We supply small household appliances to brands that sell them under their own names. Their customers in flats and small houses want a round robot vacuum cleaner that keeps floors tidy while they are out. It must pick up dust, crumbs and pet hair from hard floors and short rugs, sweep along walls, and wipe hard floors damp. It need not map the rooms. It must notice furniture ahead of it, stop before stairs, and start from its own keys or from a hand remote.

Owners empty the dirt and clear hair from the brushes without tools. A repairer replaces the battery with a screwdriver.

The cleaner sells at the lower end of its market, so cost weighs heavily, but the visible top must look good in a shop. It must work with the adapter and charging dock that we already sell.

We have a moulding hall, toolroom, press shop, paint line and assembly lines. Our regular suppliers cover castings, turned and sintered parts, springs, rubber, textiles, sheet metal, motors, batteries, circuit boards and packaging.

| Subject | Target or limit |
|---|---|
| Yearly volume | 60,000 |
| Body, without anything that sweeps outside it | at most 360 mm across, 100 mm high |
| Mass | at most 3.0 kg |
| Main cleaning width | at least 125 mm |
| Sweeping reach beyond the body, towards a corner | at least 40 mm |
| Travel speed | at least 0.2 m/s |
| Door sills and rug edges | 8 mm |
| Supply and average draw | 14.8 V, 21 W |
| Running time | 1.5 h |
| Dirt held | 0.25 litre, 0.1 kg |
| Adapter | 24 V, 1 A, plug 5.5 by 2.1 mm |
| Dock contacts | 80 mm apart, 48 mm behind the front edge |
| Safety | IEC 60335-2-2; battery to IEC 62133 |

**Design reasoning**

**Load cases.** At the 3.0 kg limit the robot weighs 29.4 N.
- Each drive wheel may carry half of that, 14.7 N.
- Someone will lift the robot by its bin, so the bin's catch must hold about 30 N.
- A bump at 0.25 m/s brings 0.5 × 3 × 0.25² = 0.09 J.

**1. A body that turns away easily**

A D-shaped front would reach into corners, but it jams when it turns beside a wall. I choose a circle 320 mm across with two drive wheels 260 mm apart and a caster in front. The axle lies 6 mm behind the body's centre, so on the spot the nose sweeps a 170 mm radius.

Two side brushes make up for the round front. They reach about 46 mm past the bumper, and some 20 mm of a square corner stays unswept. Each turns at 160 rpm with 0.03 N·m, or 0.37 N at its 82 mm tip, and can stall at 0.12 N·m.

If screws held these brushes, hair wound under a hub would need a screwdriver, against the brief. Their TPU hubs therefore push onto the drives' 5 mm hexagons and pull off by hand. The socket is 0.08 mm undersized on average. I estimate that it grips with 0.23 MPa on 135 mm². At a friction of 0.4 that holds 12 N, and perhaps half as much once the TPU has relaxed. A stalled tip pulls with 0.12 / 0.082 = 1.5 N.

**2. Fitting the battery under 100 mm**

The brush motor sits above the front roller, and the deck over it reaches 69 mm. A 37 mm battery on that deck would end at 106 mm, already over the limit. The battery therefore lies across the robot ahead of the axle, in a pocket that opens below.

That also loads the caster. The centre of mass is estimated 14 mm ahead of the axle, and the caster touches 117 mm ahead. It carries 26.5 × 14 / 117 = 3.2 N at 2.7 kg. A full bin moves the centre back by about 4 mm.

**3. Wheels that follow the floor**

Fixed wheels would lose grip whenever the caster or belly rides on a rug edge. Each wheel sits on a 58 mm arm that drops 22 mm. A tension spring pulls the arm down, estimated at 6.5 N at the wheel. The robot's weight folds it up against its housing. Near full drop the arm presses a switch, which reports a lifted robot.

An 8 mm sill under a 65 mm wheel needs 14.7 N × 21.4 mm = 0.31 N·m. The motor stalls at 14 mN·m. Through 62.8:1 at about 70% efficiency that gives 0.6 N·m. Rated output is 0.15 N·m at 75 rpm, or 0.25 m/s.

Two spur stages would need about 7.9:1 each. The last wheel would then have 95 teeth at module 0.8 and be 76 mm across, larger than the tyre. Three stages fit inside the arm. At stall the last acetal mesh carries 0.6 / 0.0196 = 31 N, or 31 / (5.3 × 0.8 × 0.3) = 24 MPa at the tooth root.

From the robot's weight alone, the outer sintered bush sees 14.7 × 26.5 / 15.5 = 25 N, which is 0.7 MPa.

**4. A brush head that rides on its bristles**

Two rollers turn against each other at about 1,040 rpm, the front one 30 mm across and the rear one 42 mm. A head fixed to the body would dig into rugs and miss hollows. This one pivots 6 degrees up and 3 down. Its ends are ramped, so sills lift it.

One 8 W motor gives 0.045 N·m, about 2 N at the rear bristles. In a jam it gives 0.24 N·m. On a roller gear of 7.2 mm pitch radius that is 33 N, so these gears are 5.8 mm wide.

The end of the air duct and the bin's face are both curved about the head's pivot. Their gap stays 3 mm as the head moves, and a thin rubber lip closes it.

**5. The fan travels with the dirt**

A fan in the chassis would need a second sealed air joint to the bin. I put the 6 W fan in the bin behind the filter and pay with two sprung contacts. The fan turns at 10,000 rpm with 4 mN·m, about 4.2 W at its shaft.

The bin slides out to the rear once one finger presses its catch. At 30 N the catch presses the deck's two shoulders with 30 / (2 × 1.75 × 2.5) = 3.4 MPa. ABS yields at some 40 MPa, so it holds. Its hinged polycarbonate floor drops the dirt. The mop plate clips under that floor, behind a rubber scraper.

**6. Touching furniture, seeing stairs**

The front skirt slides back 4 mm on four posts. Its rear slots are wide, so a hit on the flank swings it onto that side's switch. The switches close within 2.5 mm. The robot can't stop in the remaining 1.5 mm, so a ribbed rubber strip with solid stops behind it takes the rest. Edges above the skirt's 57 mm meet the shell and work no switch; that stays open. Tests must show whether the wheel encoders notice how the wheels slow down; if not, the shell's front needs switches too.

Five infrared sensors look down along the front. The middle one looks 35 mm ahead of the caster's contact, which gives 0.14 s at full speed. Just after reversing, the caster points ahead and leaves 20 mm, or 0.08 s. Stopping in that must be tested; if it fails, the robot must set off slower.

**7. Power and leads**

- **Battery:** a bought 2.2 Ah lithium pack with its own protection. In use I estimate 1.4 A × 14.8 V = 20.7 W. With every motor at its rating it would be 2 × 3 + 8 + 6 + 2 × 1.5 = 23 W, plus 1 W for the electronics.
- **Stall:** with the fan running and all other drives stalled, they take 2 × 1.2 + 2.5 + 0.45 + 2 × 0.5 = 6.35 A, below the 8.5 A plug and the 7 A fuse, whose hold when warm must be worked out.
- **Charging:** jack and dock pads feed one 0.9 A charger.
- **Leads:** nearly all run to one main board, where all but the battery's soldered lead plug in. Pitches of 1.5, 2.0 and 2.5 mm, together with the number of pins, keep switch, sensor and motor leads apart. The display and receiver leads have loops, so they can be plugged in before the top shell is seated.

**Making it at 60,000 a year**

- **ABS mouldings** for chassis, shells, bin and arms. The chassis and top shell have 3 mm walls, most ribs are 1.8 mm or less, and usual draft is 0.6 degrees. Barbs are formed through windows by leaning blades, which saves slides.
- **Lid and display panel** are moulded in ABS and sprayed.
- **Acetal** for gears, caster and bin catch; **PA6** for the roller gear case and cover; **PA6-GF30** for roller cores and lid hinges.
- **Polycarbonate** for window, lens and bin floor; **TPU** for tyres, side brush hubs and filter frame.
- **Metal:** hobbed brass pinions, cold-headed steel axles, sintered bushes, stamped contacts.
- **Soft parts:** pressed rubber and silicone, an extruded scraper, die-cut foam and felt.
- **Bought:** motors, fan, battery, sensors, switches, pins and screws.

**Assembly and service**

1. Fit pads, sensors, jack, rocker, caster, bump switches and side drives to the chassis.
2. Slide on the bumper and secure it with washers and screws.
3. Lower in the brush head, then the wheel arms. Screw down the wheel housings and hook up the springs.
4. Build the bin. Fit the deck, which caps the head's pivots, then the main board and front wall.
5. Build up the top shell, plug in its leads and screw it on from below.
6. From below, fit battery, door and side brushes. Add the bin's floor and the mop, and assemble the remote.

Rollers come out behind a thumb-latched guard, the side brushes pull off, and the caster's roller snaps out. The battery door has two screws.

**Check against the brief**

| Target | Verdict |
|---|---|
| Size | Met: 320 mm wide, 324 long over the strip, about 90.5 high |
| Mass | Met by estimate: 2.7 kg; to be weighed |
| Cleaning width | Met: 143 mm of bristles |
| Reach | Met: about 46 mm |
| Speed | Met: 0.25 m/s at the motor's rated speed |
| 8 mm sill | To be tested: torque suffices, but the tyre needs a grip of about 0.9 on the edge, and the tail and mop press on the floor while the nose is up; work out the wheels' load there, and change tread or mop plate if they slip |
| 14.8 V, 21 W | To be tested: 20.7 W by estimate, but 24 W with every motor at its rating; if the average is over, the fan must slow |
| 1.5 h | To be tested: 32.6 Wh / 21 W = 1.55 h, so an aged pack or steady full load will fall short; 2.6 Ah cells would hold 38.5 Wh, enough for 24 W × 1.5 h = 36 Wh, or for 21 W until they have aged to 82% |
| Dirt | Room for about 0.3 litre, but only 0.2 lies below the mouth's sill; to be tested whether the rest stays in, or else the sill must rise 7 mm |
| Adapter, dock | Met: matching jack; pads 80 mm apart, 48 mm behind the front edge and 18 mm long in the direction of travel |
| Safety standards | To be tested |
| Pick-up, damp wiping, furniture, stairs, keys, remote | To be tested; furniture edges above 57 mm work no switch yet; the owner wets the mop, as there is no tank |
| Volume | Moulds and processes suit it; line rate to be tested |
| Cost | Not costed; parts, moulds and labour must be priced before release |

**Weak spots, still open.** No sensor looks down at the rear, so reversing must stay short. The controller confines reversing to the straight track that the robot has just driven forwards. Before release, this must be tested at a stair edge; if it fails, the tail needs its own sensor. Only off the dock, where its owner may have set it down by hand, may it back out without such a track, and then by 0.3 m at most. Its tail then ends up to 0.32 + 0.3 = 0.62 m from the dock, so the instructions keep stairs at least 1 m away from the dock. Some mould shut-offs remain straight and need hardened inserts. Bristles collect hair, which the owner must clear. The rollers and side brushes come out without tools, but friction alone holds a side brush, and hair wound under its hub may push it down. Before release, its hold must be tested on rugs, with new hubs and worn ones. If one creeps, hub and shaft need a snap groove.

design.py (build123d, millimetres) builds the pieces and their assembly, and ends with product, the parts list, where each made piece names the folder of its shop programs. Its other words: bodies: what moves as one, the first standing still; joins: how the copies of a body hold; joints: a tree, each at 0 in the pose drawn; stops: copies that meet at the end of a range; couples: gears, screws, belts and cables; rolls: how it runs on the floor; springs: their two ends; cables: drawn only; order: each copy with the way it comes from, and how far; show: about six seconds of the product at work; along: threaded on before the wire is fixed; bends: pressed aside as the other moves; limbs: a latch, tab or flap that bends as part of its piece; yearly: how many are made in a year; spec: the ratings, loads, sizes and flows of such a product; drives: what moves each axis; tools: tool points with their payload. Part 1 of 5:

FILE: design.py
"""Round robot vacuum cleaner. The nose points to -x, the robot's right to +y."""

import functools
from bisect import bisect
from math import acos, asin, atan2, cos, degrees, hypot, pi, radians, sin, sqrt, tan

from build123d import *


# ---- Moulding and screws
DRAFT, CORE_DRAFT = 0.6, 0.52  # walls, long core pins
WALL, RIB_T = 3, 1.8
PILOT, PILOT_DEPTH, CLEAR, BOSS = 2.3, 7.9, 3.2, 6.2  # for 2.9 thread-forming screws
SMALL_PILOT, SMALL_CLEAR, SMALL_BOSS = 1.75, 2.4, 4.6  # for 2.2 thread-forming screws
BOARD_PILOT, TINY_PILOT = 2.1, 1.5  # for 2.6 and 1.9 thread-forming screws
RUNNING = 0.2  # play on the diameter of a moulded pivot
PANEL_T = 2.2  # of a wall that a bought part snaps into
CORNER_R, ROOT_R = 1.1, 0.5  # inside corners between walls, and the roots of ribs
SHUT_OFF, BLADE_LEAN = 4, 3  # lean of an edge along which the mould's halves shut on each other, and of a hook's sides, which its blade continues
BLADE_ROOM = 1.1  # ahead of a long hook's barb, in the window that the blade rises through
SIDES = (-1, 1)  # left, right

# ---- Body
BODY_R = 160
FLOOR_Z, FLOOR_R = 10, 140  # flat underside
FLOOR_TOP = FLOOR_Z + WALL
SKIRT_Z, SKIRT_R = 15, 157.5  # foot of the side wall
SEAM_Z = 58  # where the dome meets the side wall
DOME_ARCS = ((1150, 4.5), (250, 17), (45, 33), (10.9, 89))  # radius, slope at its end
NOSE_SHIFT, NOSE_R = 4, 151  # front edge of the chassis
TOWERS = [(x, s * y) for x, y in ((-115, 79), (46, 111), (96, 106)) for s in SIDES]
TOWER_TOP = SEAM_Z
TOWER_FUNNEL, RIM_PILOTS = 2.5, (56, 67, 78)  # they lead the top shell in: their height, and degrees from the tail
FRONT_WALL_R, FRONT_WALL_T, FRONT_WALL_Z, FRONT_WALL_END = 152, 2.5, 26.5, 76

# ---- Lid and display panel
BLUE_EDGE = ((-134, 22, 90), (-112, 69, 14), (-40, 94, 200), (22, 132, 200), (58, 167, 0), (175, 167, 0))
LID_FRONT, LID_GAP, LID_WALL = -46.5, 0.8, 2.6
LID_R, LID_EDGE_Z, LEDGE_Z = 156.6, 65.2, 63.2
RECESS = 3.2  # of the top shell under lid and panel
BED_LEAN, BED_LEAN_X = 0.27, -100  # the bed falls to the rear, so that the lid can push its latch 1.1 further
RIDGE = ((-150, 37), (-120, 47), (-82, 58), (-47, 68), (-15, 84), (12, 101), (36, 120), (54, 137), (80, 168), (170, 290))  # x, y
VEE = ((-23, -26), (0, -30), (23, -26), (48, -10), (65, 8), (86, 38), (102, 63), (115, 87), (130, 118), (170, 205))  # y, x
WAVE = ((-27, 103), (0, 106), (27, 103), (50, 94.5), (65, 89.5), (78, 90), (89, 96), (100, 108), (112, 130), (170, 250))  # y, x
RIDGE_H, RIDGE_W, VEE_H, VEE_W, WAVE_H, WAVE_W = 5, 11, 3.4, 6.5, 2.4, 4.5
PUSH_X, PUSH_D = 127, 25
WINDOW = ((-128.5, 35, 21), (-70.5, 46.5, 13))
KEY_X, KEY_YS, KEY_D = -62, (-30, 0, 30), 13
PANEL_SCREWS = [(x, s * y) for x, y in ((-102, 57), (-60, 72)) for s in SIDES]
HINGE_X, HINGE_Y, HINGE_Z, HINGE_W, HINGE_PIN = -58, 52, 78.5, 13, 4
HINGE_SCREW_XS, HINGE_FOOT_Z, HINGE_FOOT_T, LID_OPEN = (-34, -25), 81, 3.2, 92.5
LATCH_W, LATCH_L, LATCH_TOP = 8, 10, 69
EYE_X, EYE_D, EYE_Z, LENS_H, CAP_H = -147, 20, 77, 8, 2.4  # infrared receiver

# ---- Bumper
BUMPER_X, BUMPER_END, BUMPER_TRAVEL, BUMPER_TOP = -2, -16, 4, 57.4
LIP_R, BUMPER_T, TONGUE_Z, TONGUE_T = 152, 2.7, 16.6, 2.2
GUIDES = [(x, s * y) for x, y in ((-134, 28), (-78, 120)) for s in SIDES]
# The front posts steer the bumper. The wide rear slots let it yaw by 1 degree, so that a hit on a flank swings it onto that side's switch.
GUIDE_D, GUIDE_SLOTS, GUIDE_SPARE, GUIDE_WASHER = 5.6, (6, 6, 7.8, 7.8), 0.4, (12, 4.3, 1)
GUIDE_TOP = TONGUE_Z + TONGUE_T + 0.2
LIP_LUGS, LIP_DIMPLES = (-60, -28, 28, 60), (-78, 78)  # degrees from the nose
STRIP_Z, STRIP_H, STRIP_T, STRIP_ANGLE, STRIP_RIBS = 32, 10, 3.2, 61, 120
BUTTRESSES, BUTTRESS_L, BUTTRESS_T = ((-145, 20), (-99, 109)), 19, 2.6  # they stop the bumper right behind its strip
BUMP_SPRING_Y, BUMP_SPRING_Z, BUMP_SPRING_X, BUMP_SPRING_L, BUMP_SPRING_D = 13, 30.5, -153.6, 21, 6.5
BUMP_SWITCH = (-133, 43.5, 19)  # its front face, middle and underside
BUMP_GAP, BUMP_LEVER = 5.2, 4.2  # from that face to the bumper's rib, and to the lever's free tip
WALL_SENSOR = (68, 47)  # degrees from the nose, z

# ---- Switch recess
RECESS_ANGLE, RECESS_W, RECESS_Z0, RECESS_Z1, RECESS_R = -32.7, 30, 19.5, 49, 151.5
JACK_T, ROCKER_T, SWITCH_Z, SOCKET_LABEL = -8.6, 5.5, 30, (21, 6, 0.8)

# ---- Underside
CASTER_X, SOCKET_R, SOCKET_TOP, STEM_D, STEM_TOP = -119, 21, 24, 7, 35
TRAIL, CASTER_D, CASTER_W, CASTER_PIN_L = 8, 18, 20, 28
PIN_CLIP_T, PIN_CLIP_Y, PIN_SLIT, PIN_BARB = 3.2, 12, 1, 0.45  # the clips that keep the caster's pin: thickness, outer face, slit, catch
PAD_X, PAD_Y, PAD_L, PAD_W, PAD_T, PAD_LEGS = -116.5, 40, 27, 18, 0.46, (7.4, 5.6)
BATTERY_X, BATTERY_L, BATTERY_W = -69, 70, 37
BATTERY_Y = -2.5  # the pack stands clear of its socket
POCKET_L, POCKET_W, POCKET_TOP = 82, 39, 50.5
RATING_LABEL, LABEL_T = (28, 56, 2), 0.2
DOOR_SCREWS = [(-94.5, s * 24) for s in SIDES]
DOOR_HOOK_X, DOOR_HOOK_Y, DOOR_HOOK_W = -46.4, 12, 10  # the floor's edge that the door hooks over
BATTERY_SOCKET = (BATTERY_X, 37.9, 10, 4.6)  # x, y, length, width
CLIFFS = ((-70, 142, 180), (-26, 138, 0), (26, 138, 180), (70, 142, 0), (0, 146.6, 0))  # degrees from the nose, radius, turn
CLIFF_L, CLIFF_W, CLIFF_Z = 13, 8, 13.5
CLIFF_EAR_Y, CLIFF_EAR_Z, CLIFF_EAR_T = 10.4, 21, 1.5

# ---- Side brushes
BRUSH_X, BRUSH_Y, BRUSH_R, BRUSH_ARM, BRUSH_DROOP, BRUSH_Z = -86, 94, 82.5, 36, 5.5, 6.9
BRUSH_TURN = (-81, 76)  # left, right; the tufts are trimmed to clear wheels and caster
SIDE_DRIVE_TURN, SIDE_DRIVE_L, SIDE_DRIVE_Z, SIDE_EAR_Z = 113, 30, 16, 19
SIDE_DRIVE_EARS = ((15, 15.5), (15, -15.5))

# ---- Gears: module, pinion, wheel
STAGE_1, STAGE_2, STAGE_3 = (0.5, 13, 50), (0.6, 12, 48), (0.8, 12, 49)
BIG_IDLER, ROLLER_TEETH = 46, 24
SHIFT, BACKLASH = 0.3, 0.07
CASE_T, CASE_H = 2, 17.5  # floor and cover, height to the cover
GEAR_PIN, PIN_L, PIN_Z = 2, 18, 1.5  # each pin is shut in between two blind seats
PIN_BOSS_D, PIN_BOSS_Z = 4.6, 5
PEG_D, PEG_L = 2.2, 4.2  # a cover's pegs find the case before its seats meet the pins
PEG_PLAY, SEAT_PLAY = 0.25, 0.15  # on the diameter: together they take up what two mouldings differ by
PLANE_1, PLANE_2, PLANE_3 = (2.8, 6.3), (6.9, 10.9), (11.6, 16.9)
HEAD_PLANE = (6.9, 12.7)  # wide enough for a jammed roller
END_PLAY, GEAR_BORE = 0.15, GEAR_PIN + 0.15
MOTOR_D, MOTOR_SHAFT, MOTOR_FLAT, MOTOR_HOLES = 27.7, 2.3, 2, 8  # RS-365 and RS-385 face: M2.5 holes 16 apart, 10 spigot, D-cut shaft
WHEEL_MOTOR_L, ROLLER_MOTOR_L = 32.6, 37.8

# ---- Drive wheels
WHEEL_X, WHEEL_Y, WHEEL_D, WHEEL_W, RIM_D, TREADS = 6, 130, 65, 19, 54, 22
AXLE_Z, AXLE_D, AXLE_HEX, WHEEL_DROP = WHEEL_D / 2, 6, 5, 22
BUSH_D, BUSH_L = 9, 6
GEAR_1_X = STAGE_1[0] * (STAGE_1[1] + STAGE_1[2]) / 2
GEAR_2_X = GEAR_1_X + STAGE_2[0] * (STAGE_2[1] + STAGE_2[2]) / 2
ARM_PINS = ((GEAR_1_X, 0), (GEAR_2_X, 0))
ARM_L = GEAR_2_X + STAGE_3[0] * (STAGE_3[1] + STAGE_3[2]) / 2
PIVOT_X, ARM_Y, ARM_R, BARREL_R = WHEEL_X - ARM_L, 98.5, 17.5, 23.1
ARM_SWING = round(degrees(asin(WHEEL_DROP / ARM_L)), 1)
COLLAR_D, TRUNNION_D = 33, 8
ARM_SCREWS = [(x, s * y) for x, y in ((-10.5, 9.5), (41.3, 16.8)) for s in SIDES]
ARM_PEGS = [(23.3, s * 14.6) for s in SIDES]
LUG_H, LUG_W, LUG_PIN_D, LUG_PIN_L = 32.5, 7, 4.4, 15
LUG_BARB, LUG_BARB_W = 1, 3.4  # how far it stands out of the pin, and its blade's width at the parting
SPRING_Y, SPRING_POST_X, SPRING_POST_D = 106, 22, 5.6
WELL_X0, WELL_X1, WELL_Y, WELL_TOP = -32, 41, 142, 66.5
BAY_Y = 95.4  # half width of the head's bay
HOUSING_SCREWS = ((-75, 109), (38, 102))
RIM_SCREW, RIM_SCREW_Z = (2, 149.5), 22
LEVER_FREE, LEVER_PRESSED = 3.5, 1.4  # of a switch lever's tip above the switch
# The lug's pin presses the drop switch in the last 4 mm of the wheel's drop: its front face, middle and underside
DROP_SWITCH = (round(PIVOT_X + LUG_H * sin(radians(ARM_SWING)) + LUG_PIN_D / 2 + LEVER_PRESSED - 0.1, 1), 120.2, 59.6)

# ---- Roller head
FRONT_ROLLER, REAR_ROLLER = (-9, 15), (27, 21)  # x, z; z is also the bristles' radius
ROLLER_Y0, ROLLER_Y1, CORE_D, CORE_BORE, ROW_TWIST = -75, 71.5, 13, 7.4, 110
DRIVE_SQUARE, DRIVE_L, DRIVE_TAPER = 6.3, 7, 5  # the taper lets a roller's idle end swing down and out
HEAD_MOTOR, HEAD_CASE_Y, HEAD_BARREL = (-9, 49), 73, 14.5
HEAD_PIVOT, HEAD_PIN, HEAD_ARM_Y, HEAD_FLOAT = (-41, 17), 4, 44, 6
HEAD_X0, HEAD_X1, HEAD_Y, HEAD_Z, HEAD_END_Y = -27, 50.5, 94.5, 6, -78
HOOD_LIP_Z = FLOOR_Z + 0.3  # the hood's long walls clear all that the chassis clears
SKID = ((HEAD_X0 - 0.4, 12.4), (-7, HEAD_Z), (20, HEAD_Z), (HEAD_X1 + 1, HOOD_LIP_Z))  # x, z: the ramps on which guard and hood meet
GUARD_T, GUARD_BARB = 1.8, 0.8
DUCT_R, SNOUT_R = 93, 96  # the duct's end and the bin's face are curved about the head's pivot, so the seal stays on
HEAD_PEGS = ((36, 10), (-9, 60.5))
HEAD_CASE_SCREWS = ((-22, 30), (43, 42))
HEAD_COVER_SCREWS = ((-23.3, 19.5), (14, 8.3), (46.8, 16), (31, 49), (-23.3, 40))
HEAD_REST_X, HEAD_REST_Z, HEAD_SINK = 43, 24, 3  # the head rides on its bristles, and can sink so many degrees to its ledge
HEAD_LEDGE_Z = round(HEAD_REST_Z - (HEAD_REST_X + 2.5 - HEAD_PIVOT[0]) * tan(radians(HEAD_SINK)), 1)
BAY_X0, BAY_X1 = -36, 54

# ---- Deck
HEAD_REACH = (HEAD_MOTOR[0] - HEAD_PIVOT[0], HEAD_MOTOR[1] - HEAD_PIVOT[1])
DECK_TOP = HEAD_PIVOT[1] + HEAD_REACH[0] * sin(radians(HEAD_FLOAT)) + HEAD_REACH[1] * cos(radians(HEAD_FLOAT)) + HEAD_BARREL
DECK_T, DECK_Z, DECK_END, DECK_FOOT_Z, DECK_NOTCH_Z = 2.5, 57, 116, 19.2, 22.6
DECK_FRONT_SCREWS = [(-42, s * 24) for s in SIDES]
DECK_YS, DECK_REAR_SCREWS = (-76, 100), ((64, -71.5), (100, -71.5), (82, 95.5), (104, 95.5))
DECK_LEAD_AT, DECK_LEAD_D = (-26, 22), 10  # the roller motor's JST XH plug passes here
BIN_SWITCH = (70, 42)

# ---- Bin, mop
BIN_X, BIN_R, BIN_Z0, BIN_Z1, BIN_T = 55, 145.5, 10, 53.7, 2.2
BIN_YS, FASCIA_YS = (-62.4, 86.4), (-67.4, 118)  # on the left, bin and rear wall end at the switch recess
BIN_COVER_T, BIN_LEDGE, BIN_TRAVEL = 2.5, 3.4, 120
SNOUT_Y, MOUTH_Y, FUNNEL_Y, SILL_Z, COMB_Z, LINTEL_Z = -BIN_YS[0], 56, 68, 26, 30, 41.5
WING_Z, FASCIA_NOTCH_Y = 17, 29  # the rear wall ends above the bin's floor
TRAY_Z, TRAY_TOP, TRAY_R = 7, 9, 155.5
TRAY_LATCH_X, TRAY_LATCH_W = 52.7, 14
TRAY_EDGE = ((TRAY_LATCH_X - 0.1, TRAY_LATCH_W), (BIN_X, TRAY_LATCH_W + 2.4), (BIN_X, 95), (72, 95), (104, FASCIA_YS[1]), (165, FASCIA_YS[1]))
TRAY_HINGE, TRAY_OPEN = (150, 12.6), 75
GRILLE_Z, GRILLE_W, GRILLE_H, SLOT_PITCH, SLOT_H = 36, 108, 30, 4.6, 2
GRILLE_COLUMNS = ((-43, 11, 1), (-26.5, 14.5, 4), (-9, 15, 5), (9, 15, 5), (26.5, 14.5, 4), (43, 11, 1))  # y, length, slots
FAN, FAN_D, FAN_Z, FAN_H, FAN_EARS, FAN_EAR_R = (110, -22), 58, 33, 15, (45, 135, 225), 35
FAN_DUCT = (-42, -20)
STEP_X, STEP_Y, LOW_SHELF, HIGH_SHELF = 77.5, 10, 29.8, LINTEL_Z
DUCT_GAP, FLOOR_SEAL_W, FLOOR_SEAL_T = 2.35, 4, 1.5
FILTER, FILTER_L, FILTER_W = (89, 47.5), 56, 56
BIN_SCREWS = ((60.5, -55.5), (60.5, -21), (62, 80), (127.5, 55), (104, -56.5))
CATCH_X, CATCH_L, CATCH_W, CATCH_TRAVEL = 68.5, 13, 26, 3.2
FINGER_W, FINGER_PUSH, RAIL_Y = 18.5, 30, 11  # the finger that presses the catch slides the bin out so far
CONTACT_X, CONTACT_Y, CONTACT_PITCH, CONTACT_T = 95, -32, 14, 0.3
CONTACT_YS = [CONTACT_Y + s * CONTACT_PITCH / 2 for s in SIDES]
MOP_X, MOP_R, MOP_T, MOP_CLIP = 68.5, 135, 3, (84, 91.2)

# ---- Boards
PCB_T, LEAD_HOLE = 1.6, 1.25  # the battery's leads are soldered in
MAIN_X0, MAIN_X1, MAIN_Y, MAIN_Z = -118, -44, 72, 57
MAIN_SCREWS = [(x, s * 34) for x in (-84, -54) for s in SIDES]
MAIN_PLUGS = {  # x, y and turn of each socket's middle, and its pitch; leads of different kinds don't fit each other's sockets
    "left wheel": (-59, -66, 0, 2), "right wheel": (-59, 66, 180, 2), "left brush": (-89, -66, 0, 2), "right brush": (-89, 66, 180, 2),
    "left drop": (-76, -66, 0, 1.5), "right drop": (-76, 66, 180, 1.5), "left bump": (-101, -66, 0, 1.5), "right bump": (-101, 66, 180, 1.5),
    "cliff 1": (-112.5, -51, 270, 2), "cliff 2": (-112.5, -38, 270, 2), "cliff 3": (-112.5, 38, 270, 2), "cliff 4": (-112.5, 51, 270, 2),
    "cliff 5": (-112.5, -6, 270, 2), "pads": (-112.5, -26.5, 270, 2.5), "eye": (-112.5, -15.5, 270, 1.5), "wall": (-112.5, 25, 270, 2),
    "display": (-112.5, 6, 270, 2), "battery": (-49, 23, 90, 4.8), "roller": (-49, 10, 90, 2.5), "bin": (-49, 0.5, 90, 1.5),
    "fan": (-49, -8.5, 90, 2), "power": (-49, -22, 90, 2.5),
}
DISPLAY_X0, DISPLAY_X1, DISPLAY_Y, DISPLAY_Z = -108, -55, 44, 69
DISPLAY_SCREWS = [(x, s * 40) for x in (-102, -72) for s in SIDES]
DIGITS_X, DIGITS_L, DIGITS_W, DIGITS_H = -94, 50.3, 19, 7
KEY_SPRING_D = 9

# ---- Remote
REMOTE_AT, REMOTE_TURN = (36, -6), -9.7
REMOTE_L, REMOTE_W, REMOTE_H, REMOTE_RIM = 128, 63, 9.4, 1.9
REMOTE_KEYS = [(-6.3 + 15 * i, 15.5 * j) for i in (-1, 0, 1) for j in (-1, 0, 1)] + [(-6.3 + 30 * s, 0) for s in SIDES]
REMOTE_KEY_D = 10
REMOTE_BOARD_Y, REMOTE_BOARD_Z, REMOTE_BOARD_T = 26, 5.6, 0.8
REMOTE_CELL_X = 12
DIODE_X, DIODE_Z, DIODE_D, DIODE_LEGS = -54, 3.6, 3, 4.5  # its pins and its axis, its diameter, and its legs up to the flange
REMOTE_SCREWS = ((-47, 9), (50, 0))
REMOTE_FEET, REMOTE_FOOT_H = ((-26, 0), (22, -15), (22, 15)), 0.9


# ---- Sketches and features that many pieces share


def outline(corners, grow=0.0):
    """A face through corners (x, y) or (x, y, radius), grown outward by so much."""
    corners = [(*c, 0)[:3] for c in corners]
    if sum(a[0] * b[1] - b[0] * a[1] for a, b in zip(corners, corners[1:] + corners[:1])) < 0:
        corners.reverse()
    ends = []
    for k, (x, y, r) in enumerate(corners):
        here = Vector(x, y)
        come = (here - Vector(*corners[k - 1][:2])).normalized()
        go = (Vector(*corners[(k + 1) % len(corners)][:2]) - here).normalized()
        turn = atan2(come.cross(go).Z, come.dot(go))
        out = Vector((come + go).Y, -(come + go).X).normalized()
        here += out * (grow / cos(turn / 2))
        way = 1 if turn > 0 else -1
        r = max(r + way * grow, 0) if r else 0
        reach = r * tan(abs(turn) / 2)
        ends.append((here - come * reach, here - out * (way * r * (1 / cos(turn / 2) - 1)), here + go * reach))
    edges = []
    for (a, middle, b), following in zip(ends, ends[1:] + ends[:1]):
        if (a - b).length > 1e-6:
            edges.append(Edge.make_three_point_arc(a, middle, b))
        if (b - following[0]).length > 1e-6:
            edges.append(Edge.make_line(b, following[0]))
    return Face(Wire(edges))


def both_sides(half):
    """Corners on the right, then their mirror images on the left."""
    return [*half, *((c[0], -c[1], *c[2:]) for c in reversed(half))]


def rect(x0, x1, y0, y1, r=0, grow=0.0):
    return outline([(x0, y0, r), (x1, y0, r), (x1, y1, r), (x0, y1, r)], grow)


def disc(x, y, d):
    return Face(Wire.make_circle(d / 2, Plane((x, y, 0))))


def hexagon(across):
    return outline([(across / sqrt(3) * cos(k * pi / 3), across / sqrt(3) * sin(k * pi / 3)) for k in range(6)])


def slot(x0, x1, y, width):
    return rect(x0 - width / 2, x1 + width / 2, y - width / 2, y + width / 2, width / 2)


def prism(face, z0, z1, draft=DRAFT):
    """The face at z0, narrowing by the draft on its way up or down to z1."""
    face = face if face.normal_at().Z > 0 else -face
    way = (0, 0, abs(z1 - z0))
    solid = Solid.extrude_taper(face, way, draft) if draft else Solid.extrude(face, way)
    return Pos(0, 0, z0) * (solid if z1 > z0 else solid.mirror(Plane.XY))


def block(x0, x1, y0, y1, z0, z1, r=0, draft=DRAFT):
    return prism(rect(*sorted((x0, x1)), *sorted((y0, y1)), r), z0, z1, draft)


def brick(x0, x1, y0, y1, z0, z1, r=0):
    return block(x0, x1, y0, y1, z0, z1, r, 0)


def post(x, y, z0, z1, d, draft=DRAFT):
    """A round boss or hole, d across at z0."""
    plane, height = Plane((x, y, z0), (1, 0, 0), (0, 0, 1 if z1 > z0 else -1)), abs(z1 - z0)
    if not draft:
        return Solid.make_cylinder(d / 2, height, plane)
    return Solid.make_cone(d / 2, d / 2 - height * tan(radians(draft)), height, plane)


def pin(x, y, z0, z1, d):
    return post(x, y, z0, z1, d, 0)


def rod(a, b, d):
    return Solid.make_cylinder(d / 2, (Vector(b) - Vector(a)).length, Plane(a, z_dir=Vector(b) - Vector(a)))


def across(face, y0, y1, draft=0):
    """A side view (x, z), drawn out from y0 to y1."""
    return Plane.XZ * prism(face, -y0, -y1, draft)


def along(face, x0, x1, draft=0):
    """An end view (y, z), drawn out from x0 to x1."""
    return Plane.YZ * prism(face, x0, x1, draft)


def turned(corners, x=0, y=0):
    """A section (r, z), revolved about the upright through x, y."""
    return Pos(x, y) * Solid.revolve(Plane.XZ * outline(corners), 360, Axis.Z)


def paired(shapes):
    """Features on the right, with their mirror images."""
    return [*shapes, *(s.mirror(Plane.XZ) for s in shapes)]


def edges_within(shape, x=(-999, 999), y=(-999, 999), z=(-999, 999)):
    """The shape's edges that lie wholly between those limits; one number stands for a level."""
    (x0, x1), (y0, y1), (z0, z1) = (v if isinstance(v, tuple) else (v - 0.01, v + 0.01) for v in (x, y, z))
    inside = lambda p: x0 <= p.X <= x1 and y0 <= p.Y <= y1 and z0 <= p.Z <= z1
    return shape.edges().filter_by(lambda edge: all(inside(edge @ t) for t in (0, 0.3, 0.7, 1)))


def corners_of(solid, edges, hollow):
    """Those of the edges that are sharp inside corners of the solid, or else its sharp outside ones."""
    normals = {edge: [] for edge in edges}
    for face in solid.faces():
        for edge in face.edges():
            if edge in normals:
                normals[edge].append(face.normal_at(edge @ 0.5))
    sharp = [(edge, n[0] - n[1]) for edge, n in normals.items() if len(n) == 2 and n[0].get_angle(n[1]) > 30]
    return [edge for edge, step in sharp if solid.is_inside(edge @ 0.5 + step * 0.05) == hollow]


def rounded(solid, r=CORNER_R, **limits):
    """The solid with its outside corners between those limits rounded."""
    solid = solid.solid()
    return solid.fillet(r, corners_of(solid, edges_within(solid, **limits), False))


def rounded_room(room, mouth, r=CORNER_R):
    """A room that opens at that height, with all its other corners rounded."""
    room = room.solid()
    return room.fillet(r, corners_of(room, room.edges() - edges_within(room, z=mouth), False))


def inside_corners(builder, **limits):
    solid = builder.part.solid()
    return corners_of(solid, edges_within(solid, **limits), True)


def from_nose(angle, r):
    """A place on the front rim, with its x pointing outward."""
    return Rot(0, 0, 180 - angle) * Pos(r, 0)


WALL_LEAN = degrees(atan2(BODY_R - SKIRT_R, SEAM_Z - SKIRT_Z))


def wall_radius(z):
    return SKIRT_R + (BODY_R - SKIRT_R) * (z - SKIRT_Z) / (SEAM_Z - SKIRT_Z)


def side_wall(inset, z0=0, z1=70):
    """All that lies inside the leaning side wall."""
    return turned([(0, z0), (wall_radius(z0) - inset, z0), (wall_radius(z1) - inset, z1), (0, z1)])


def tub(inset, top):
    """Underside, chamfer and side wall, so far inside their outer faces."""
    foot = SKIRT_Z + 0.8 * inset
    return turned([
        (0, FLOOR_Z + inset), (FLOOR_R - inset / 7, FLOOR_Z + inset), (wall_radius(foot) - inset, foot), (wall_radius(top) - inset, top), (0, top)
    ])


@functools.cache
def dome_arcs():
    """Centre (r, z), radius, first and last slope of each of the dome's tangent arcs."""
    arcs, r, z, start = [], 0, 0, 0
    for radius, slope in DOME_ARCS:
        end = radians(slope)
        arcs.append((r - radius * sin(start), z - radius * cos(start), radius, start, end))
        r, z, start = arcs[-1][0] + radius * sin(end), arcs[-1][1] + radius * cos(end), end
    return [(cr, cz + SEAM_Z - z, *rest) for cr, cz, *rest in arcs]


def dome_z(r, inset=0.0):
    """Height of the dome, so far inside its outer face; past a slope of 56 degrees it runs on straight."""
    for cr, cz, radius, _, end in dome_arcs():
        radius, end = radius - inset, min(end, radians(56))
        if r <= cr + radius * sin(end):
            return cz + sqrt(radius**2 - (r - cr) ** 2)
    return cz + radius * cos(end) - (r - cr - radius * sin(end)) * tan(end)


def dome(inset, bottom):
    """The solid under the dome, down to that height."""
    edges = [
        Edge.make_three_point_arc(*((cr + (radius - inset) * sin(a), 0, cz + (radius - inset) * cos(a)) for a in (a0, (a0 + a1) / 2, a1)))
        for cr, cz, radius, a0, a1 in dome_arcs()
    ]
    top, rim = edges[0] @ 0, edges[-1] @ 1
    corners = [rim, *([Vector(rim.X + (rim.Z - bottom) * tan(radians(1)), 0, bottom)] if bottom < SEAM_Z else []), Vector(0, 0, bottom), top]
    return Solid.revolve(Face(Wire(edges + [Edge.make_line(a, b) for a, b in zip(corners, corners[1:])])), 360, Axis.Z)


def crease(points, u, v, width):
    """A soft step from 0 to 1, as v passes the smooth curve v(u) through the points."""
    k = min(max(bisect([p[0] for p in points], u) - 1, 0), len(points) - 2)
    (u0, v0), (u1, v1) = points[k], points[k + 1]
    s0, s1 = ((b[1] - a[1]) / (b[0] - a[0]) for a, b in ((points[max(j - 1, 0)], points[min(j + 1, len(points) - 1)]) for j in (k, k + 1)))
    h, t = u1 - u0, (u - u0) / (u1 - u0)
    value = (1 + 2 * t) * (1 - t) ** 2 * v0 + t * (1 - t) ** 2 * h * s0 + t * t * (3 - 2 * t) * v1 + t * t * (t - 1) * h * s1
    slope = 6 * t * (1 - t) * (v1 - v0) / h + (1 - t) * (1 - 3 * t) * s0 + t * (3 * t - 2) * s1
    f = min(max((v - value) / hypot(1, slope) / width + 0.5, 0), 1)
    return f * f * (3 - 2 * f)


def relief(x, y):
    """How far lid and panel stand above the dome: a raised middle, the sunk vee in it, and the wave behind. All fade out at the rim."""
    rim = BODY_R - 5 if x > LID_FRONT else BODY_R - 5 + (x - LID_FRONT) / 6
    fade = 1 - min(hypot(x, y) / rim, 1) ** 6
    fade *= min(fade * 5, 1) * (2 - min(fade * 5, 1))
    return fade * (
        RIDGE_H * (1 - crease(RIDGE, x, abs(y), RIDGE_W)) - VEE_H * crease(VEE, abs(y), x, VEE_W) + WAVE_H * crease(WAVE, abs(y), x, WAVE_W)
    )


def blue_z(x, y, inset=0.0):
    return dome_z(hypot(x, y), inset) + relief(x, y)


def on_blue(x, y, d):
    """The plane through a circle of that size on the sculpted face."""
    east, north, west, south = (blue_z(x + u * d / 2, y + v * d / 2) for u, v in ((1, 0), (0, 1), (-1, 0), (0, -1)))
    return Plane((x, y, (east + north + west + south) / 4), z_dir=(west - east, south - north, d))


def blue_body(x0, x1, half, inset, bands=1, bottom=-80, step=2.5):
    """The solid under the sculpted face, lofted through sections across the robot, each of so many tangent splines."""
    count = round(2 * half / bands / step)
    rows = [[2 * half * (j + k / count) / bands - half for k in range(count + 1)] for j in range(bands)]
    sections = []
    for k in range(round((x1 - x0) / step) + 1):
        x = x0 + k * (x1 - x0) / round((x1 - x0) / step)
        tangent = lambda y: (0, 1, (blue_z(x, y + 0.5, inset) - blue_z(x, y - 0.5, inset)))
        crown = [
            Edge.make_spline([(x, y, blue_z(x, y, inset)) for y in ys], [tangent(ys[0]), tangent(ys[-1])], parameters=ys, scale=False) for ys in rows
        ]
        corners = [crown[-1] @ 1, (x, half, bottom), (x, -half, bottom), crown[0] @ 0]
        sections.append(Wire([*crown, *(Edge.make_line(a, b) for a, b in zip(corners, corners[1:]))]))
    return Solid.make_loft(sections)


def lid_body(inset):
    return blue_body(LID_FRONT - 3, BODY_R + 1, BODY_R - 4, inset, 7)


def panel_body(inset):
    return blue_body(BLUE_EDGE[0][0] - 4, LID_FRONT + 3, 96, inset, bottom=40)


def dimple(plane, d, edge, middle):
    """A round mark in a face: so deep at its edge and in its middle."""
    r = d / 2
    floor = Edge.make_three_point_arc((0, 0, -middle), ((r - edge) / 2, 0, -middle - (edge - middle) / 4), (r - edge, 0, -edge))
    corners = [floor @ 1, (r + 2, 0, 2), (0, 0, 2), floor @ 0]
    return plane * Solid.revolve(Face(Wire([floor, *(Edge.make_line(a, b) for a, b in zip(corners, corners[1:]))])), 360, Axis.Z)


def gear_outline(module, teeth, shift=0.0):
    """Involute teeth of 20 degrees, the first on +x."""
    pitch, angle = module * teeth / 2, radians(20)
    base, tip, root = pitch * cos(angle), pitch + module * (1 + shift), pitch - module * (1.25 - shift)
    involute = lambda a: tan(a) - a
    half = lambda r: (module * (pi / 2 + 2 * shift * tan(angle)) - BACKLASH) / (2 * pitch) + involute(angle) - involute(acos(min(base / r, 1)))
    low = max(base, root)
    radii = (low, (low + tip) / 2, tip)
    edges = []
    for k in range(teeth):
        at = lambda r, way, k=k: (r * cos(2 * pi * k / teeth + way * half(r)), r * sin(2 * pi * k / teeth + way * half(r)))
        edges += [Edge.make_line(at(root, -1), at(low, -1))] if low > root else []
        edges += [
            Edge.make_three_point_arc(*(at(r, -1) for r in radii)), Edge.make_line(at(tip, -1), at(tip, 1)),
            Edge.make_three_point_arc(*(at(r, 1) for r in radii[::-1]))
        ]
        edges += [Edge.make_line(at(low, 1), at(root, 1))] if low > root else []
        edges.append(Edge.make_line(at(root, 1), at(root, -1, k + 1)))
    return Face(Wire(edges))


def meshed(driver, driver_teeth, driver_turn, wheel, wheel_teeth):
    """The turn of a wheel whose gaps meet its driver's teeth."""
    way = degrees(atan2(wheel[1] - driver[1], wheel[0] - driver[0]))
    return way + 180 + 180 / wheel_teeth - (driver_turn - way) * driver_teeth / wheel_teeth


def meet(a, from_a, b, from_b):
    """The point at those distances from a and b, left of the line from a to b."""
    span = hypot(b[0] - a[0], b[1] - a[1])
    way = atan2(b[1] - a[1], b[0] - a[0]) + acos((from_a**2 + span**2 - from_b**2) / (2 * from_a * span))
    return a[0] + from_a * cos(way), a[1] + from_a * sin(way)


# ---- Top shell, lid, panel, receiver


def bed(inset, bottom):
    """The solid under the bed of lid and panel, so far inside it."""
    return dome(RECESS + inset, bottom).rotate(Axis((BED_LEAN_X, 0, HINGE_Z), (0, 1, 0)), BED_LEAN)


def recess_floor(x, y):
    return dome_z(hypot(x, y), RECESS) - (x - BED_LEAN_X) * tan(radians(BED_LEAN))


def panel_seat(x, y):
    return recess_floor(x, y) - 3.6


def hinge_slot(grow=0.0):
    return rect(HINGE_X - 5 - grow, HINGE_SCREW_XS[1] + 5.5 + grow, HINGE_Y - HINGE_W / 2 - 0.4 - grow, HINGE_Y + HINGE_W / 2 + 0.4 + grow)


def catch_well(grow=0.0):
    return rect(CATCH_X - 10.5, CATCH_X + FINGER_PUSH + 9.5, -15, 15, 10, grow)


def make_top_shell():
    blue = both_sides(BLUE_EDGE)
    floor_z = DECK_Z + DECK_T + 1.5  # foot of the finger well
    with BuildPart() as shell:
        add(dome(0, SEAM_Z))
        add(dome(WALL, 50) - (prism(outline(blue, WALL + 0.6), 95, LEDGE_Z - 2.2) - bed(WALL, 48)), mode=Mode.SUBTRACT)
        # The bed of lid and panel
        add(prism(outline(blue, 0.5), 95, LEDGE_Z) - bed(0, 50), mode=Mode.SUBTRACT)
        # Bosses, saddles and wells under the dome
        under = [post(x, y, 82, TOWER_TOP, BOSS + 0.6) for x, y in TOWERS]
        under += [post(x, y, 84, DISPLAY_Z + PCB_T, BOSS + 0.2) for x, y in DISPLAY_SCREWS]
        under += paired([
            block(HINGE_X - 4.2, HINGE_X + 4.2, HINGE_Y + s * (HINGE_W / 2 + 0.2), HINGE_Y + s * (HINGE_W / 2 + 6.5), 84, HINGE_Z - 4.2)
            for s in SIDES
        ])
        under += [prism(catch_well(2), 84, floor_z, 1), block(PUSH_X - 8.2, PUSH_X + 8.2, -7.2, 7.2, 78, LATCH_TOP - PANEL_T)]
        under += [post(x, y, 84, panel_seat(x, y) - 2, 10.5) for x, y in PANEL_SCREWS]
        under += [block(x - RIB_T / 2, x + RIB_T / 2, -110, 110, 90, 77) for x in (-12, 14, 40)]
        under += [block(-12, 50, y - RIB_T / 2, y + RIB_T / 2, 90, 77) for y in (-66, -25, 25, 66)]
        # Rails that keep the bin's catch down from the deck to the rim, and pilots that lead the rim onto the chassis
        under += paired([block(DECK_END + 0.5, BODY_R, RAIL_Y - 1.1, RAIL_Y + 1.1, 78, SEAM_Z)])
        r = BODY_R - WALL - 0.15
        pilot = outline([(r - 7, 66), (r - 6, SEAM_Z - 5.5), (r - 2.4, SEAM_Z - 5.5), (r - 0.1, SEAM_Z - 2), (r, SEAM_Z), (r + 2, SEAM_Z), (r + 2, 66)])
        under += paired([Rot(0, 0, a) * (across(pilot, -2, 2) & block(140, 165, -1, 1, 66, 50)) for a in RIM_PILOTS])
        inside = bed(1, 50).fuse(dome(1, 51) - prism(outline(blue, 1.5), 96, LEDGE_Z - 1))
        add([s & inside for s in under])
        # The receiver's turret
        add([post(EYE_X, 0, 62, EYE_Z, EYE_D + 0.3) - dome(1, 50), pin(EYE_X, 0, EYE_Z - 1, EYE_Z + 1, EYE_D - 4.1)])
        # Screw holes, hinge slots and saddles, the display's opening, the finger well and the latch's pocket
        cuts = [pin(x, y, TOWER_TOP, TOWER_TOP + 8, PILOT) for x, y in TOWERS]
        cuts += [pin(x, y, DISPLAY_Z + PCB_T, 85, BOARD_PILOT) for x, y in DISPLAY_SCREWS]
        cuts += [pin(x, y, 65, 90, SMALL_CLEAR) for x, y in PANEL_SCREWS] + [post(x, y, 90, panel_seat(x, y), 6.2) for x, y in PANEL_SCREWS]
        cuts += paired([prism(hinge_slot(0.15), 90, 70)])
        cuts += paired([across(saddle(HINGE_X, HINGE_Z, HINGE_PIN, 88), HINGE_Y - HINGE_W / 2 - 4.8, HINGE_Y + HINGE_W / 2 + 4.8)])
        cuts += [block(DISPLAY_X0 + 2, DISPLAY_X1 - 1, -35.6, 35.6, 90, 70, 3), prism(catch_well(), 84, floor_z - 1, 1)]
        cuts += [
            prism(rect(PUSH_X - LATCH_L / 2, PUSH_X + LATCH_L / 2, -LATCH_W / 2, LATCH_W / 2, grow=0.1), LATCH_TOP, LATCH_TOP - 3, 0),
            block(PUSH_X - 6, PUSH_X + 6, -5, 5, 80, LATCH_TOP)
        ]
        cuts += [post(EYE_X, 0, 60, EYE_Z - 1.8, EYE_D - 4.2), pin(EYE_X, 0, EYE_Z - 3, EYE_Z + 2, 10.06)]
        add(cuts, mode=Mode.SUBTRACT)
    return shell.part


STRIKER_Z = dome_z(PUSH_X) - 4.4  # seat of the steel washer that the latch's magnet holds


def make_lid():
    with BuildPart() as lid:
        add(prism(outline(both_sides(BLUE_EDGE), -0.2), LID_EDGE_Z, 100, 0))
        add(pin(0, 0, 60, 101, 2 * LID_R), mode=Mode.INTERSECT)
        add(brick(-200, LID_FRONT, -200, 200, 50, 110), mode=Mode.SUBTRACT)
        # Sculpted outer face
        add(lid_body(0), mode=Mode.INTERSECT)
        # Hinge bosses and the striker's seat
        feet = [(x, s * HINGE_Y) for x in HINGE_SCREW_XS for s in SIDES]
        bosses = [post(x, y, 90, HINGE_FOOT_Z, SMALL_BOSS + 0.4) for x, y in feet] + [post(PUSH_X, 0, 80, STRIKER_Z, 9)]
        add(lid_body(LID_WALL).cut(*bosses), mode=Mode.SUBTRACT)
        add(
            [pin(x, y, HINGE_FOOT_Z, HINGE_FOOT_Z + 5.4, SMALL_PILOT) for x, y in feet] + [post(PUSH_X, 0, STRIKER_Z, STRIKER_Z + 1.8, 5.5)],
            mode=Mode.SUBTRACT
        )
        # The front edge is bevelled below, to swing over the panel
        swing = Edge.make_spline([
            (HINGE_X + hypot(LID_FRONT - HINGE_X - 0.5, blue_z(LID_FRONT - LID_GAP, y) - HINGE_Z), y, HINGE_Z) for y in range(-85, 86, 5)
        ])
        corners = [swing @ 1, (HINGE_X, 85, HINGE_Z), (HINGE_X, -85, HINGE_Z), swing @ 0]
        add(
            Solid.revolve(
                Face(Wire([swing, *(Edge.make_line(a, b) for a, b in zip(corners, corners[1:]))])), 80, Axis((HINGE_X, 0, HINGE_Z), (0, -1, 0))
            ),
            mode=Mode.SUBTRACT
        )
        add(dimple(on_blue(PUSH_X, 0, PUSH_D), PUSH_D - 1, 1, -0.1), mode=Mode.SUBTRACT)
    return lid.part


def make_lid_hinge():
    """A gooseneck about its trunnions on z; x points rearward and y up. It is sized for the 10 N on the open lid that tip the robot over."""
    foot, inner, outer, half = HINGE_FOOT_Z - HINGE_Z, 15.4, 18.6, HINGE_W / 2
    end = HINGE_SCREW_XS[1] - HINGE_X + 4.5
    neck = outline([
        (-3, 1.2, 1.5), (2.2, -9.2, 3), (6.6, -17.8, 2), (16.6, -10.6, 13), (outer + 0.4, foot - HINGE_FOOT_T, 1), (end, foot - HINGE_FOOT_T),
        (end, foot), (inner - 0.1, foot), (inner + 0.3, -3.2, 10), (13, -9.8, 8), (8, -13.6, 0.8), (1.6, 3.2, 1.5)
    ])
    with BuildPart() as hinge:
        add([prism(neck, 0, s * half) for s in SIDES])
        add([post(0, 0, s * half, s * (half + 4.4), HINGE_PIN) for s in SIDES])
        add([
            across(
                outline([
                    (x - HINGE_X - 1.2, -1.2, 1.19), (x - HINGE_X + 1.2, -1.2, 1.19), (x - HINGE_X + 1.3, half + 1), (x - HINGE_X - 1.3, half + 1)
                ]),
                foot - HINGE_FOOT_T - 0.01, foot + 1
            )
            for x in HINGE_SCREW_XS
        ], mode=Mode.SUBTRACT)
    return hinge.part


def window_outline(grow):
    return outline(both_sides(WINDOW), grow)


KEY_SEAT_Z = round(blue_z(KEY_X - KEY_SPRING_D / 2, KEY_YS[2] + KEY_SPRING_D / 2, LID_WALL) - 0.3, 1)


def make_display_panel():
    with BuildPart() as panel:
        add(prism(outline(both_sides(BLUE_EDGE), -0.2), 70, 100, 0))
        add(brick(LID_FRONT - LID_GAP, 200, -200, 200, 50, 110), mode=Mode.SUBTRACT)
        add(panel_body(0), mode=Mode.INTERSECT)
        # Screw bosses, the ribs that cap the hinge saddles and the touch springs' seats
        bosses = [post(x, y, 90, panel_seat(x, y), SMALL_BOSS + 1) for x, y in PANEL_SCREWS]
        bosses += paired([
            block(
                HINGE_X - 1.8, HINGE_X + 1.8, HINGE_Y + s * (HINGE_W / 2 + 1.4), HINGE_Y + s * (HINGE_W / 2 + 3.6), 92, HINGE_Z + HINGE_PIN / 2 + 0.1
            )
            for s in SIDES
        ])
        bosses += [post(KEY_X, y, 92, KEY_SEAT_Z, KEY_SPRING_D + 1) for y in KEY_YS]
        add(panel_body(LID_WALL).cut(*bosses), mode=Mode.SUBTRACT)
        add([pin(x, y, panel_seat(x, y), panel_seat(x, y) + 5.1, SMALL_PILOT) for x, y in PANEL_SCREWS], mode=Mode.SUBTRACT)
        # The display's opening, with its sloping bezel
        add(Pos(-101, 0, blue_z(-101, 0) - 1.5) * Rot(0, -10, 0) * Pos(101, 0) * prism(window_outline(4.2), 6, -7, 30), mode=Mode.SUBTRACT)
        add([dimple(on_blue(KEY_X, y, KEY_D), KEY_D, 0.4, 0.25) for y in KEY_YS], mode=Mode.SUBTRACT)
    return panel.part


def make_display_window():
    with BuildPart() as window:
        extrude(Pos(0, 0, 70) * window_outline(2), amount=25)
        add(panel_body(LID_WALL + 0.05), mode=Mode.INTERSECT)
        add(panel_body(LID_WALL + 1.25), mode=Mode.SUBTRACT)
    return window.part


def make_receiver_lens():
    """A solid prism inside a clear skirt. A level beam meets its cone from inside at 45 degrees, past PC's critical angle of 40, and is turned
    down onto the receiver."""
    r, cone, roof = EYE_D / 2, 6, LENS_H - 1.6
    with BuildPart() as lens:
        revolve(
            Plane.XZ * outline([
                (0, 1.05), (cone + 0.2, 1.05), (cone + 0.3, roof), (r - 2.07, roof), (r - 2, 0), (r + 0.2, 0), (r + 0.1, LENS_H), (cone, LENS_H),
                (0, LENS_H - cone)
            ]),
            Axis.Z
        )
    return lens.part


def make_receiver_cap():
    r = EYE_D / 2 + 0.1
    with BuildPart() as cap:
        revolve(Plane.XZ * outline([(0, 0), (3.4, 0), (4.4, -0.9), (5.9, 0), (r, 0), (r - 0.05, CAP_H - 0.4, 1), (0, CAP_H)]), Axis.Z)
    return cap.part


# ---- Bumper


def stop_rib_slope(x):
    """Foot and crest (x, z) of the bumper's rib that meets the buttress at x."""
    z = STRIP_Z + STRIP_H / 2
    crest = x + (z - ROOT_Z) * tan(radians(DRAFT)) - BUMPER_TRAVEL
    return (crest - 2.6, TONGUE_Z), (crest, z - 3)

def make_bumper():
    lip_top, top = SKIRT_Z + 2.2, TONGUE_Z + TONGUE_T
    with BuildPart() as bumper:
        add(
            turned([
                (LIP_R, SKIRT_Z), (SKIRT_R, SKIRT_Z, 1), (wall_radius(BUMPER_TOP), BUMPER_TOP), (wall_radius(BUMPER_TOP) - BUMPER_T, BUMPER_TOP),
                (wall_radius(lip_top) - BUMPER_T, lip_top), (LIP_R, lip_top)
            ], BUMPER_X)
        )
        add(block(BUMPER_END - 0.2, 200, -200, 200, 60, 10), mode=Mode.SUBTRACT)
        # Its ends are eased inside, to swing past the chassis
        eased = Pos(BUMPER_END, BODY_R - 2.3, SEAM_Z) * Rot(0, 0, 12) * Rot(-WALL_LEAN, 0, 0) * brick(-12, 5, -10, 0, -50, 5)
        lip_end = outline([(BUMPER_END - 6, 140), (BUMPER_END - 6, 153.2), (BUMPER_END - 12, 152), (BUMPER_END - 30, 146.3), (BUMPER_END - 42, 140)])
        add(paired([eased, prism(lip_end, lip_top + 1, SKIRT_Z - 1, 0)]), mode=Mode.SUBTRACT)
        add(brick(BUMP_SPRING_X - 0.15, -150, -BUMP_SPRING_Y - 3.6, BUMP_SPRING_Y + 3.6, SKIRT_Z - 1, lip_top + 1), mode=Mode.SUBTRACT)
        inner = [Pos(BUMPER_X, 0) * from_nose(a, LIP_R + 1) * post(0, 0, lip_top + 0.2, SKIRT_Z - 0.8, 8) for a in LIP_LUGS]
        # Guide tongues, spring seats, and the ribs that press the switches and meet the buttresses
        for (x, y), w in zip(GUIDES, GUIDE_SLOTS):
            inner.append(brick(-170, x + 5.5, y - w / 2 - 2.8, y + w / 2 + 2.8, TONGUE_Z, top, 4))
        for s in SIDES:
            seat = outline([
                (-170, lip_top - 1), (BUMP_SPRING_X - 0.15, lip_top - 1), (BUMP_SPRING_X, BUMP_SPRING_Z), (BUMP_SPRING_X - 0.05, BUMP_SPRING_Z + 4.5),
                (-170, BUMP_SPRING_Z + 4.5)
            ])
            inner.append(across(seat, -20, 20) & block(-180, -140, s * BUMP_SPRING_Y - 3.4, s * BUMP_SPRING_Y + 3.4, lip_top - 1, 40))
            inner.append(block(-170, BUMP_SWITCH[0] - BUMP_GAP, s * (BUMP_SWITCH[1] + 8), s * (BUMP_SWITCH[1] + 10.4), TONGUE_Z, BUMP_SWITCH[2] + 7))
        for x, y in BUTTRESSES:
            z = STRIP_Z + STRIP_H / 2
            foot, crest = stop_rib_slope(x)
            rib = outline([(-170, TONGUE_Z), foot, crest, (crest[0], z), (crest[0] - 3, STRIP_Z + STRIP_H), (-170, z + 20)])
            inner += paired([across(rib, y - 3, y + 3) & block(-180, 0, y - 1.1, y + 1.1, TONGUE_Z, 60)])
        add([s & Pos(BUMPER_X, 0) * side_wall(0.6) for s in inner[len(LIP_LUGS):]] + inner[:len(LIP_LUGS)])
        add([rod((BUMP_SPRING_X - 0.5, s * BUMP_SPRING_Y, BUMP_SPRING_Z), (BUMP_SPRING_X + 4, s * BUMP_SPRING_Y, BUMP_SPRING_Z), 4.4) for s in SIDES])
        r, stroke = GUIDE_D / 2, BUMPER_TRAVEL + GUIDE_SPARE
        slots = [brick(x - stroke - r, x + r, y - w / 2, y + w / 2, TONGUE_Z - 1, top + 1, r - 0.1) for (x, y), w in zip(GUIDES, GUIDE_SLOTS)]
        add(slots, mode=Mode.SUBTRACT)
        # The lip is notched for the nose's cliff sensor, and has a dimple near each end
        add(brick(BUMPER_X - wall_radius(lip_top) + BUMPER_T + 0.3, -150, -9.2, 9.2, SKIRT_Z - 1, lip_top + 0.5), mode=Mode.SUBTRACT)
        add([Pos(BUMPER_X, 0) * from_nose(a, LIP_R + 3.1) * post(0, 0, SKIRT_Z, SKIRT_Z + 1, 2.6, 10) for a in LIP_DIMPLES], mode=Mode.SUBTRACT)
        add(wall_sensor_window(), mode=Mode.SUBTRACT)
    return bumper.part


def wall_sensor_place():
    angle, z = WALL_SENSOR
    return Pos(BUMPER_X, 0, z) * from_nose(angle, wall_radius(z) - 0.5) * Rot(0, -90, 0)


def wall_sensor_window(reach=10):
    return wall_sensor_place() * prism(rect(-CLIFF_W / 2, CLIFF_W / 2, -CLIFF_L / 2, CLIFF_L / 2, grow=0.06), -reach, 3, 0)


def make_bumper_strip():
    z0, z1 = STRIP_Z, STRIP_Z + STRIP_H
    crest = wall_radius(z1) + STRIP_T
    section = outline([(wall_radius(z0) + 0.03, z0), (crest, z0), (crest - 0.1, z1), (wall_radius(z1) + 0.03, z1)])
    with BuildPart() as strip:
        revolve(Rot(0, 0, 180 - STRIP_ANGLE) * (Plane.XZ * section), Axis.Z, 2 * STRIP_ANGLE)
        groove = prism(outline([(crest - 0.9, 0), (crest + 0.3, -1.1), (crest + 0.3, 1.1)]), z0 - 1, z1 + 1, 0)
        add([Rot(0, 0, 180 - STRIP_ANGLE + 2 * STRIP_ANGLE * k / STRIP_RIBS) * groove for k in range(1, STRIP_RIBS)], mode=Mode.SUBTRACT)
    return strip.part


# ---- Chassis


def switch_recess(grow=0.0, reach=20):
    """The recess for jack and rocker; it runs straight outward for its slide."""
    half = RECESS_W / 2 + grow
    return Rot(0, 0, RECESS_ANGLE) * along(rect(-half - 0.2, half + 0.2, RECESS_Z0 - 0.2, RECESS_Z1 + 0.2, 1), RECESS_R + reach, RECESS_R)


def switch_holes(depth=4):
    holes = [
        rod((RECESS_R - depth, JACK_T, SWITCH_Z), (RECESS_R + 1, JACK_T, SWITCH_Z), 8.2),
        along(rect(ROCKER_T - 6.6, ROCKER_T + 6.6, SWITCH_Z - 4.5, SWITCH_Z + 4.5, grow=0.1), RECESS_R - depth, RECESS_R + 1)
    ]
    return [Rot(0, 0, RECESS_ANGLE) * h for h in holes]


def wheel_well(x0, grow=0.0):
    """The room of the right arm and wheel, from x0 rearward."""
    return outline([
        (x0, ARM_Y - 0.3), (33, ARM_Y - 0.3), (33, 119.4), (WELL_X1, 119.4), (WELL_X1, WELL_Y, 4), (WELL_X0, WELL_Y, 4), (WELL_X0, 121), (x0, 121)
    ], grow)


def door_outline(grow=0.0):
    x0, x1, y = BATTERY_X - POCKET_W / 2 - 2, BATTERY_X + POCKET_W / 2 + 2, POCKET_L / 2 + 3
    ear_x, ear_y = DOOR_SCREWS[1]
    return outline(
        both_sides([(x0, ear_y - 4.5), (ear_x - 4.3, ear_y - 4.5, 4), (ear_x - 4.3, ear_y + 4.5, 4), (x0, ear_y + 4.5), (x0, y, 1.5), (x1, y, 1.5)]),
        grow
    )


def side_drive_place(s):
    return Pos(BRUSH_X, s * BRUSH_Y, SIDE_DRIVE_Z) * Rot(0, 0, -s * SIDE_DRIVE_TURN)


def side_drive_screws(s):
    return [tuple((side_drive_place(s) * Pos(*ear)).position)[:2] for ear in SIDE_DRIVE_EARS]


def tray_zone(grow, top):
    """What the chassis leaves free for the bin's floor."""
    return prism(outline(both_sides([(BAY_X1 - 1, BAY_Y + 0.6), (71.5, BAY_Y + 0.6), (103.5, 119), (170, 119)]), grow), 5, top)


def tower_top(x):
    """The front wall's ears lie on the front pair."""
    return TOWER_TOP - FRONT_WALL_T * (x < 0)


def facet(inset):
    """The flat on the right side, over which the bumper's end slides and swings."""
    return Pos(BUMPER_END + BUMPER_TRAVEL, BODY_R - 5 - inset, SEAM_Z) * Rot(0, 0, 11) * Rot(-WALL_LEAN, 0, 0) * brick(-70, 70, 0, 20, -60, 20)


# Each feature of the chassis gives what it adds and what it cuts away.
ROOT_Z, WING_ROOT_Z = FLOOR_TOP - 0.5, WING_Z + 1  # where features start, inside the floor and inside the roof over the bin's wings
BIN_BAY_YS = [y + s * 0.7 for s, y in zip(SIDES, BIN_YS)]


def saddle(x, z, d, top):
    """A side view of the open slot that a trunnion drops into."""
    r = (d + RUNNING) / 2
    flare = r + (top - z + r) * tan(radians(DRAFT))
    return outline([(x - flare, top), (x - r, z - r, r - 0.02), (x + r, z - r, r - 0.02), (x + flare, top)])


def pivot_bores():
    return [
        rod((PIVOT_X, 90, AXLE_Z), (PIVOT_X, ARM_Y, AXLE_Z), COLLAR_D + RUNNING + 0.05),
        rod((PIVOT_X, 120, AXLE_Z), (PIVOT_X, 125, AXLE_Z), TRUNNION_D + RUNNING + 0.05)
    ]


def wheel_wells():
    walls = [prism(wheel_well(-33, WALL + 0.2), 11, AXLE_Z)]
    # The walls that carry the pivot, and the housing's bosses
    walls += [block(PIVOT_X - 20.5, 34, BAY_Y - 0.1, ARM_Y - 0.2, ROOT_Z, AXLE_Z), block(PIVOT_X - 9, -31, 120.9, 123.9, ROOT_Z, AXLE_Z)]
    walls += [post(x, y, ROOT_Z, AXLE_Z, BOSS + 0.4) for x, y in HOUSING_SCREWS] + [post(*RIM_SCREW, 12, RIM_SCREW_Z, 11)]
    cuts = [prism(wheel_well(PIVOT_X + 1.5), 5, 13.9, 0), prism(wheel_well(-40, 0.2), AXLE_Z + 1, 13.9), *pivot_bores()]
    cuts += [post(x, y, AXLE_Z, AXLE_Z - 18, PILOT + 0.08, CORE_DRAFT) for x, y in HOUSING_SCREWS]
    cuts += [post(*RIM_SCREW, 8, RIM_SCREW_Z - WALL, 7), pin(*RIM_SCREW, 15, 30, CLEAR)]
    return paired(walls), paired(cuts)


def head_bay():
    x, z = HEAD_PIVOT
    # The ledge that the head sinks to, the rear wall, and the cheeks round each pivot arm
    walls = [block(33, BAY_X1 + WALL, BAY_Y - 0.1, ARM_Y - 0.4, ROOT_Z, HEAD_LEDGE_Z)]
    rear = [block(BAY_X1 - 0.2, BAY_X1 + 2.7, y, s * (ARM_Y - 0.4), WING_ROOT_Z, 52.8) for s, y in zip(SIDES, BIN_BAY_YS)]
    walls += [block(x - 4.4, x + 4.4, HEAD_ARM_Y + s * 2.4, HEAD_ARM_Y + s * 6, ROOT_Z, z + 2.2) for s in SIDES]
    front = block(BAY_X0 - 2.3, BAY_X0 + 0.1, -ARM_Y + 1, ARM_Y - 1, ROOT_Z, DECK_FOOT_Z - 0.2)
    cuts = [across(saddle(x, z, HEAD_PIN, z + 4), HEAD_ARM_Y - 7, HEAD_ARM_Y + 7)]
    cuts += [block(BAY_X0 - 3, BAY_X0 + 1, HEAD_ARM_Y - 2.5, HEAD_ARM_Y + 2.5, 20, FLOOR_TOP)]
    return [*paired(walls), *rear, front], [*paired(cuts), block(BAY_X0 - 0.5, BAY_X1 + 0.5, -BAY_Y - 0.5, BAY_Y + 0.5, 60, 9)]


def bin_bay():
    (left, right), (left_seam, right_seam) = BIN_BAY_YS, FASCIA_YS
    walls = [block(BAY_X1, 140, y - s * 0.1, y + s * 2.7, WING_ROOT_Z, BIN_Z1) for s, y in zip(SIDES, BIN_BAY_YS)]
    # On the right, the side wall steps in behind the bin's rear wall
    walls += [block(85, 170, right + 1, right_seam + 3.6, ROOT_Z, BIN_Z1) - side_wall(WALL + 3.2)]
    cuts = [block(BAY_X1 - 1, 170, left - 0.45, right + 0.45, 60, 9), block(138.4, 175, left_seam - 0.8, 0, 60, 10)]
    cuts += [block(85, 175, 0, right_seam + 1, 10, 60) - side_wall(WALL + 0.7)]
    # On the left, a groove stands over the corner of the bin's floor
    groove = Pos(BODY_R, 0, SEAM_Z) * Rot(0, WALL_LEAN, 0) * prism(outline([(-0.4, 0), (0.4, -1), (0.4, 1)]), -46, 2, 0)
    return walls, [*cuts, Rot(0, 0, -degrees(asin(right_seam / wall_radius(GRILLE_Z)))) * groove]


def deck_bosses():
    bosses = [post(x, y, WING_ROOT_Z, DECK_Z, 8.4) for x, y in DECK_REAR_SCREWS]
    bosses += [post(x, y, ROOT_Z, DECK_FOOT_Z, BOSS) for x, y in DECK_FRONT_SCREWS]
    ties = [block(x - 2.3, x + 2.3, BIN_BAY_YS[y > 0] + SIDES[y > 0], y - 2 * SIDES[y > 0], WING_ROOT_Z, BIN_Z1 - 1) for x, y in DECK_REAR_SCREWS]
    cores = [post(x, y, WING_Z - 1, DECK_Z - 10, 4.6) for x, y in DECK_REAR_SCREWS]
    holes = [pin(x, y, z, z - PILOT_DEPTH, PILOT) for points, z in ((DECK_REAR_SCREWS, DECK_Z), (DECK_FRONT_SCREWS, DECK_FOOT_Z)) for x, y in points]
    return bosses + ties, cores + holes


def screw_towers():
    top, r = TOWER_TOP + TOWER_FUNNEL, BOSS / 2 + 0.2
    towers = [post(x, y, 12, tower_top(x), 11.8) for x, y in TOWERS[:2]] + [post(x, y, 12, top, 11.8) for x, y in TOWERS[2:4]]
    towers += [post(x, y, WING_ROOT_Z, top, 11.7) for x, y in TOWERS[4:]]
    funnels = [turned([(0, TOWER_TOP), (r, TOWER_TOP), (r + 0.02, TOWER_TOP + 1), (r + 1.1, top), (0, top)], x, y) for x, y in TOWERS[2:]]
    return towers, [post(x, y, 9, tower_top(x) - WALL, 7.3) for x, y in TOWERS] + [pin(x, y, 50, 60, CLEAR) for x, y in TOWERS] + funnels
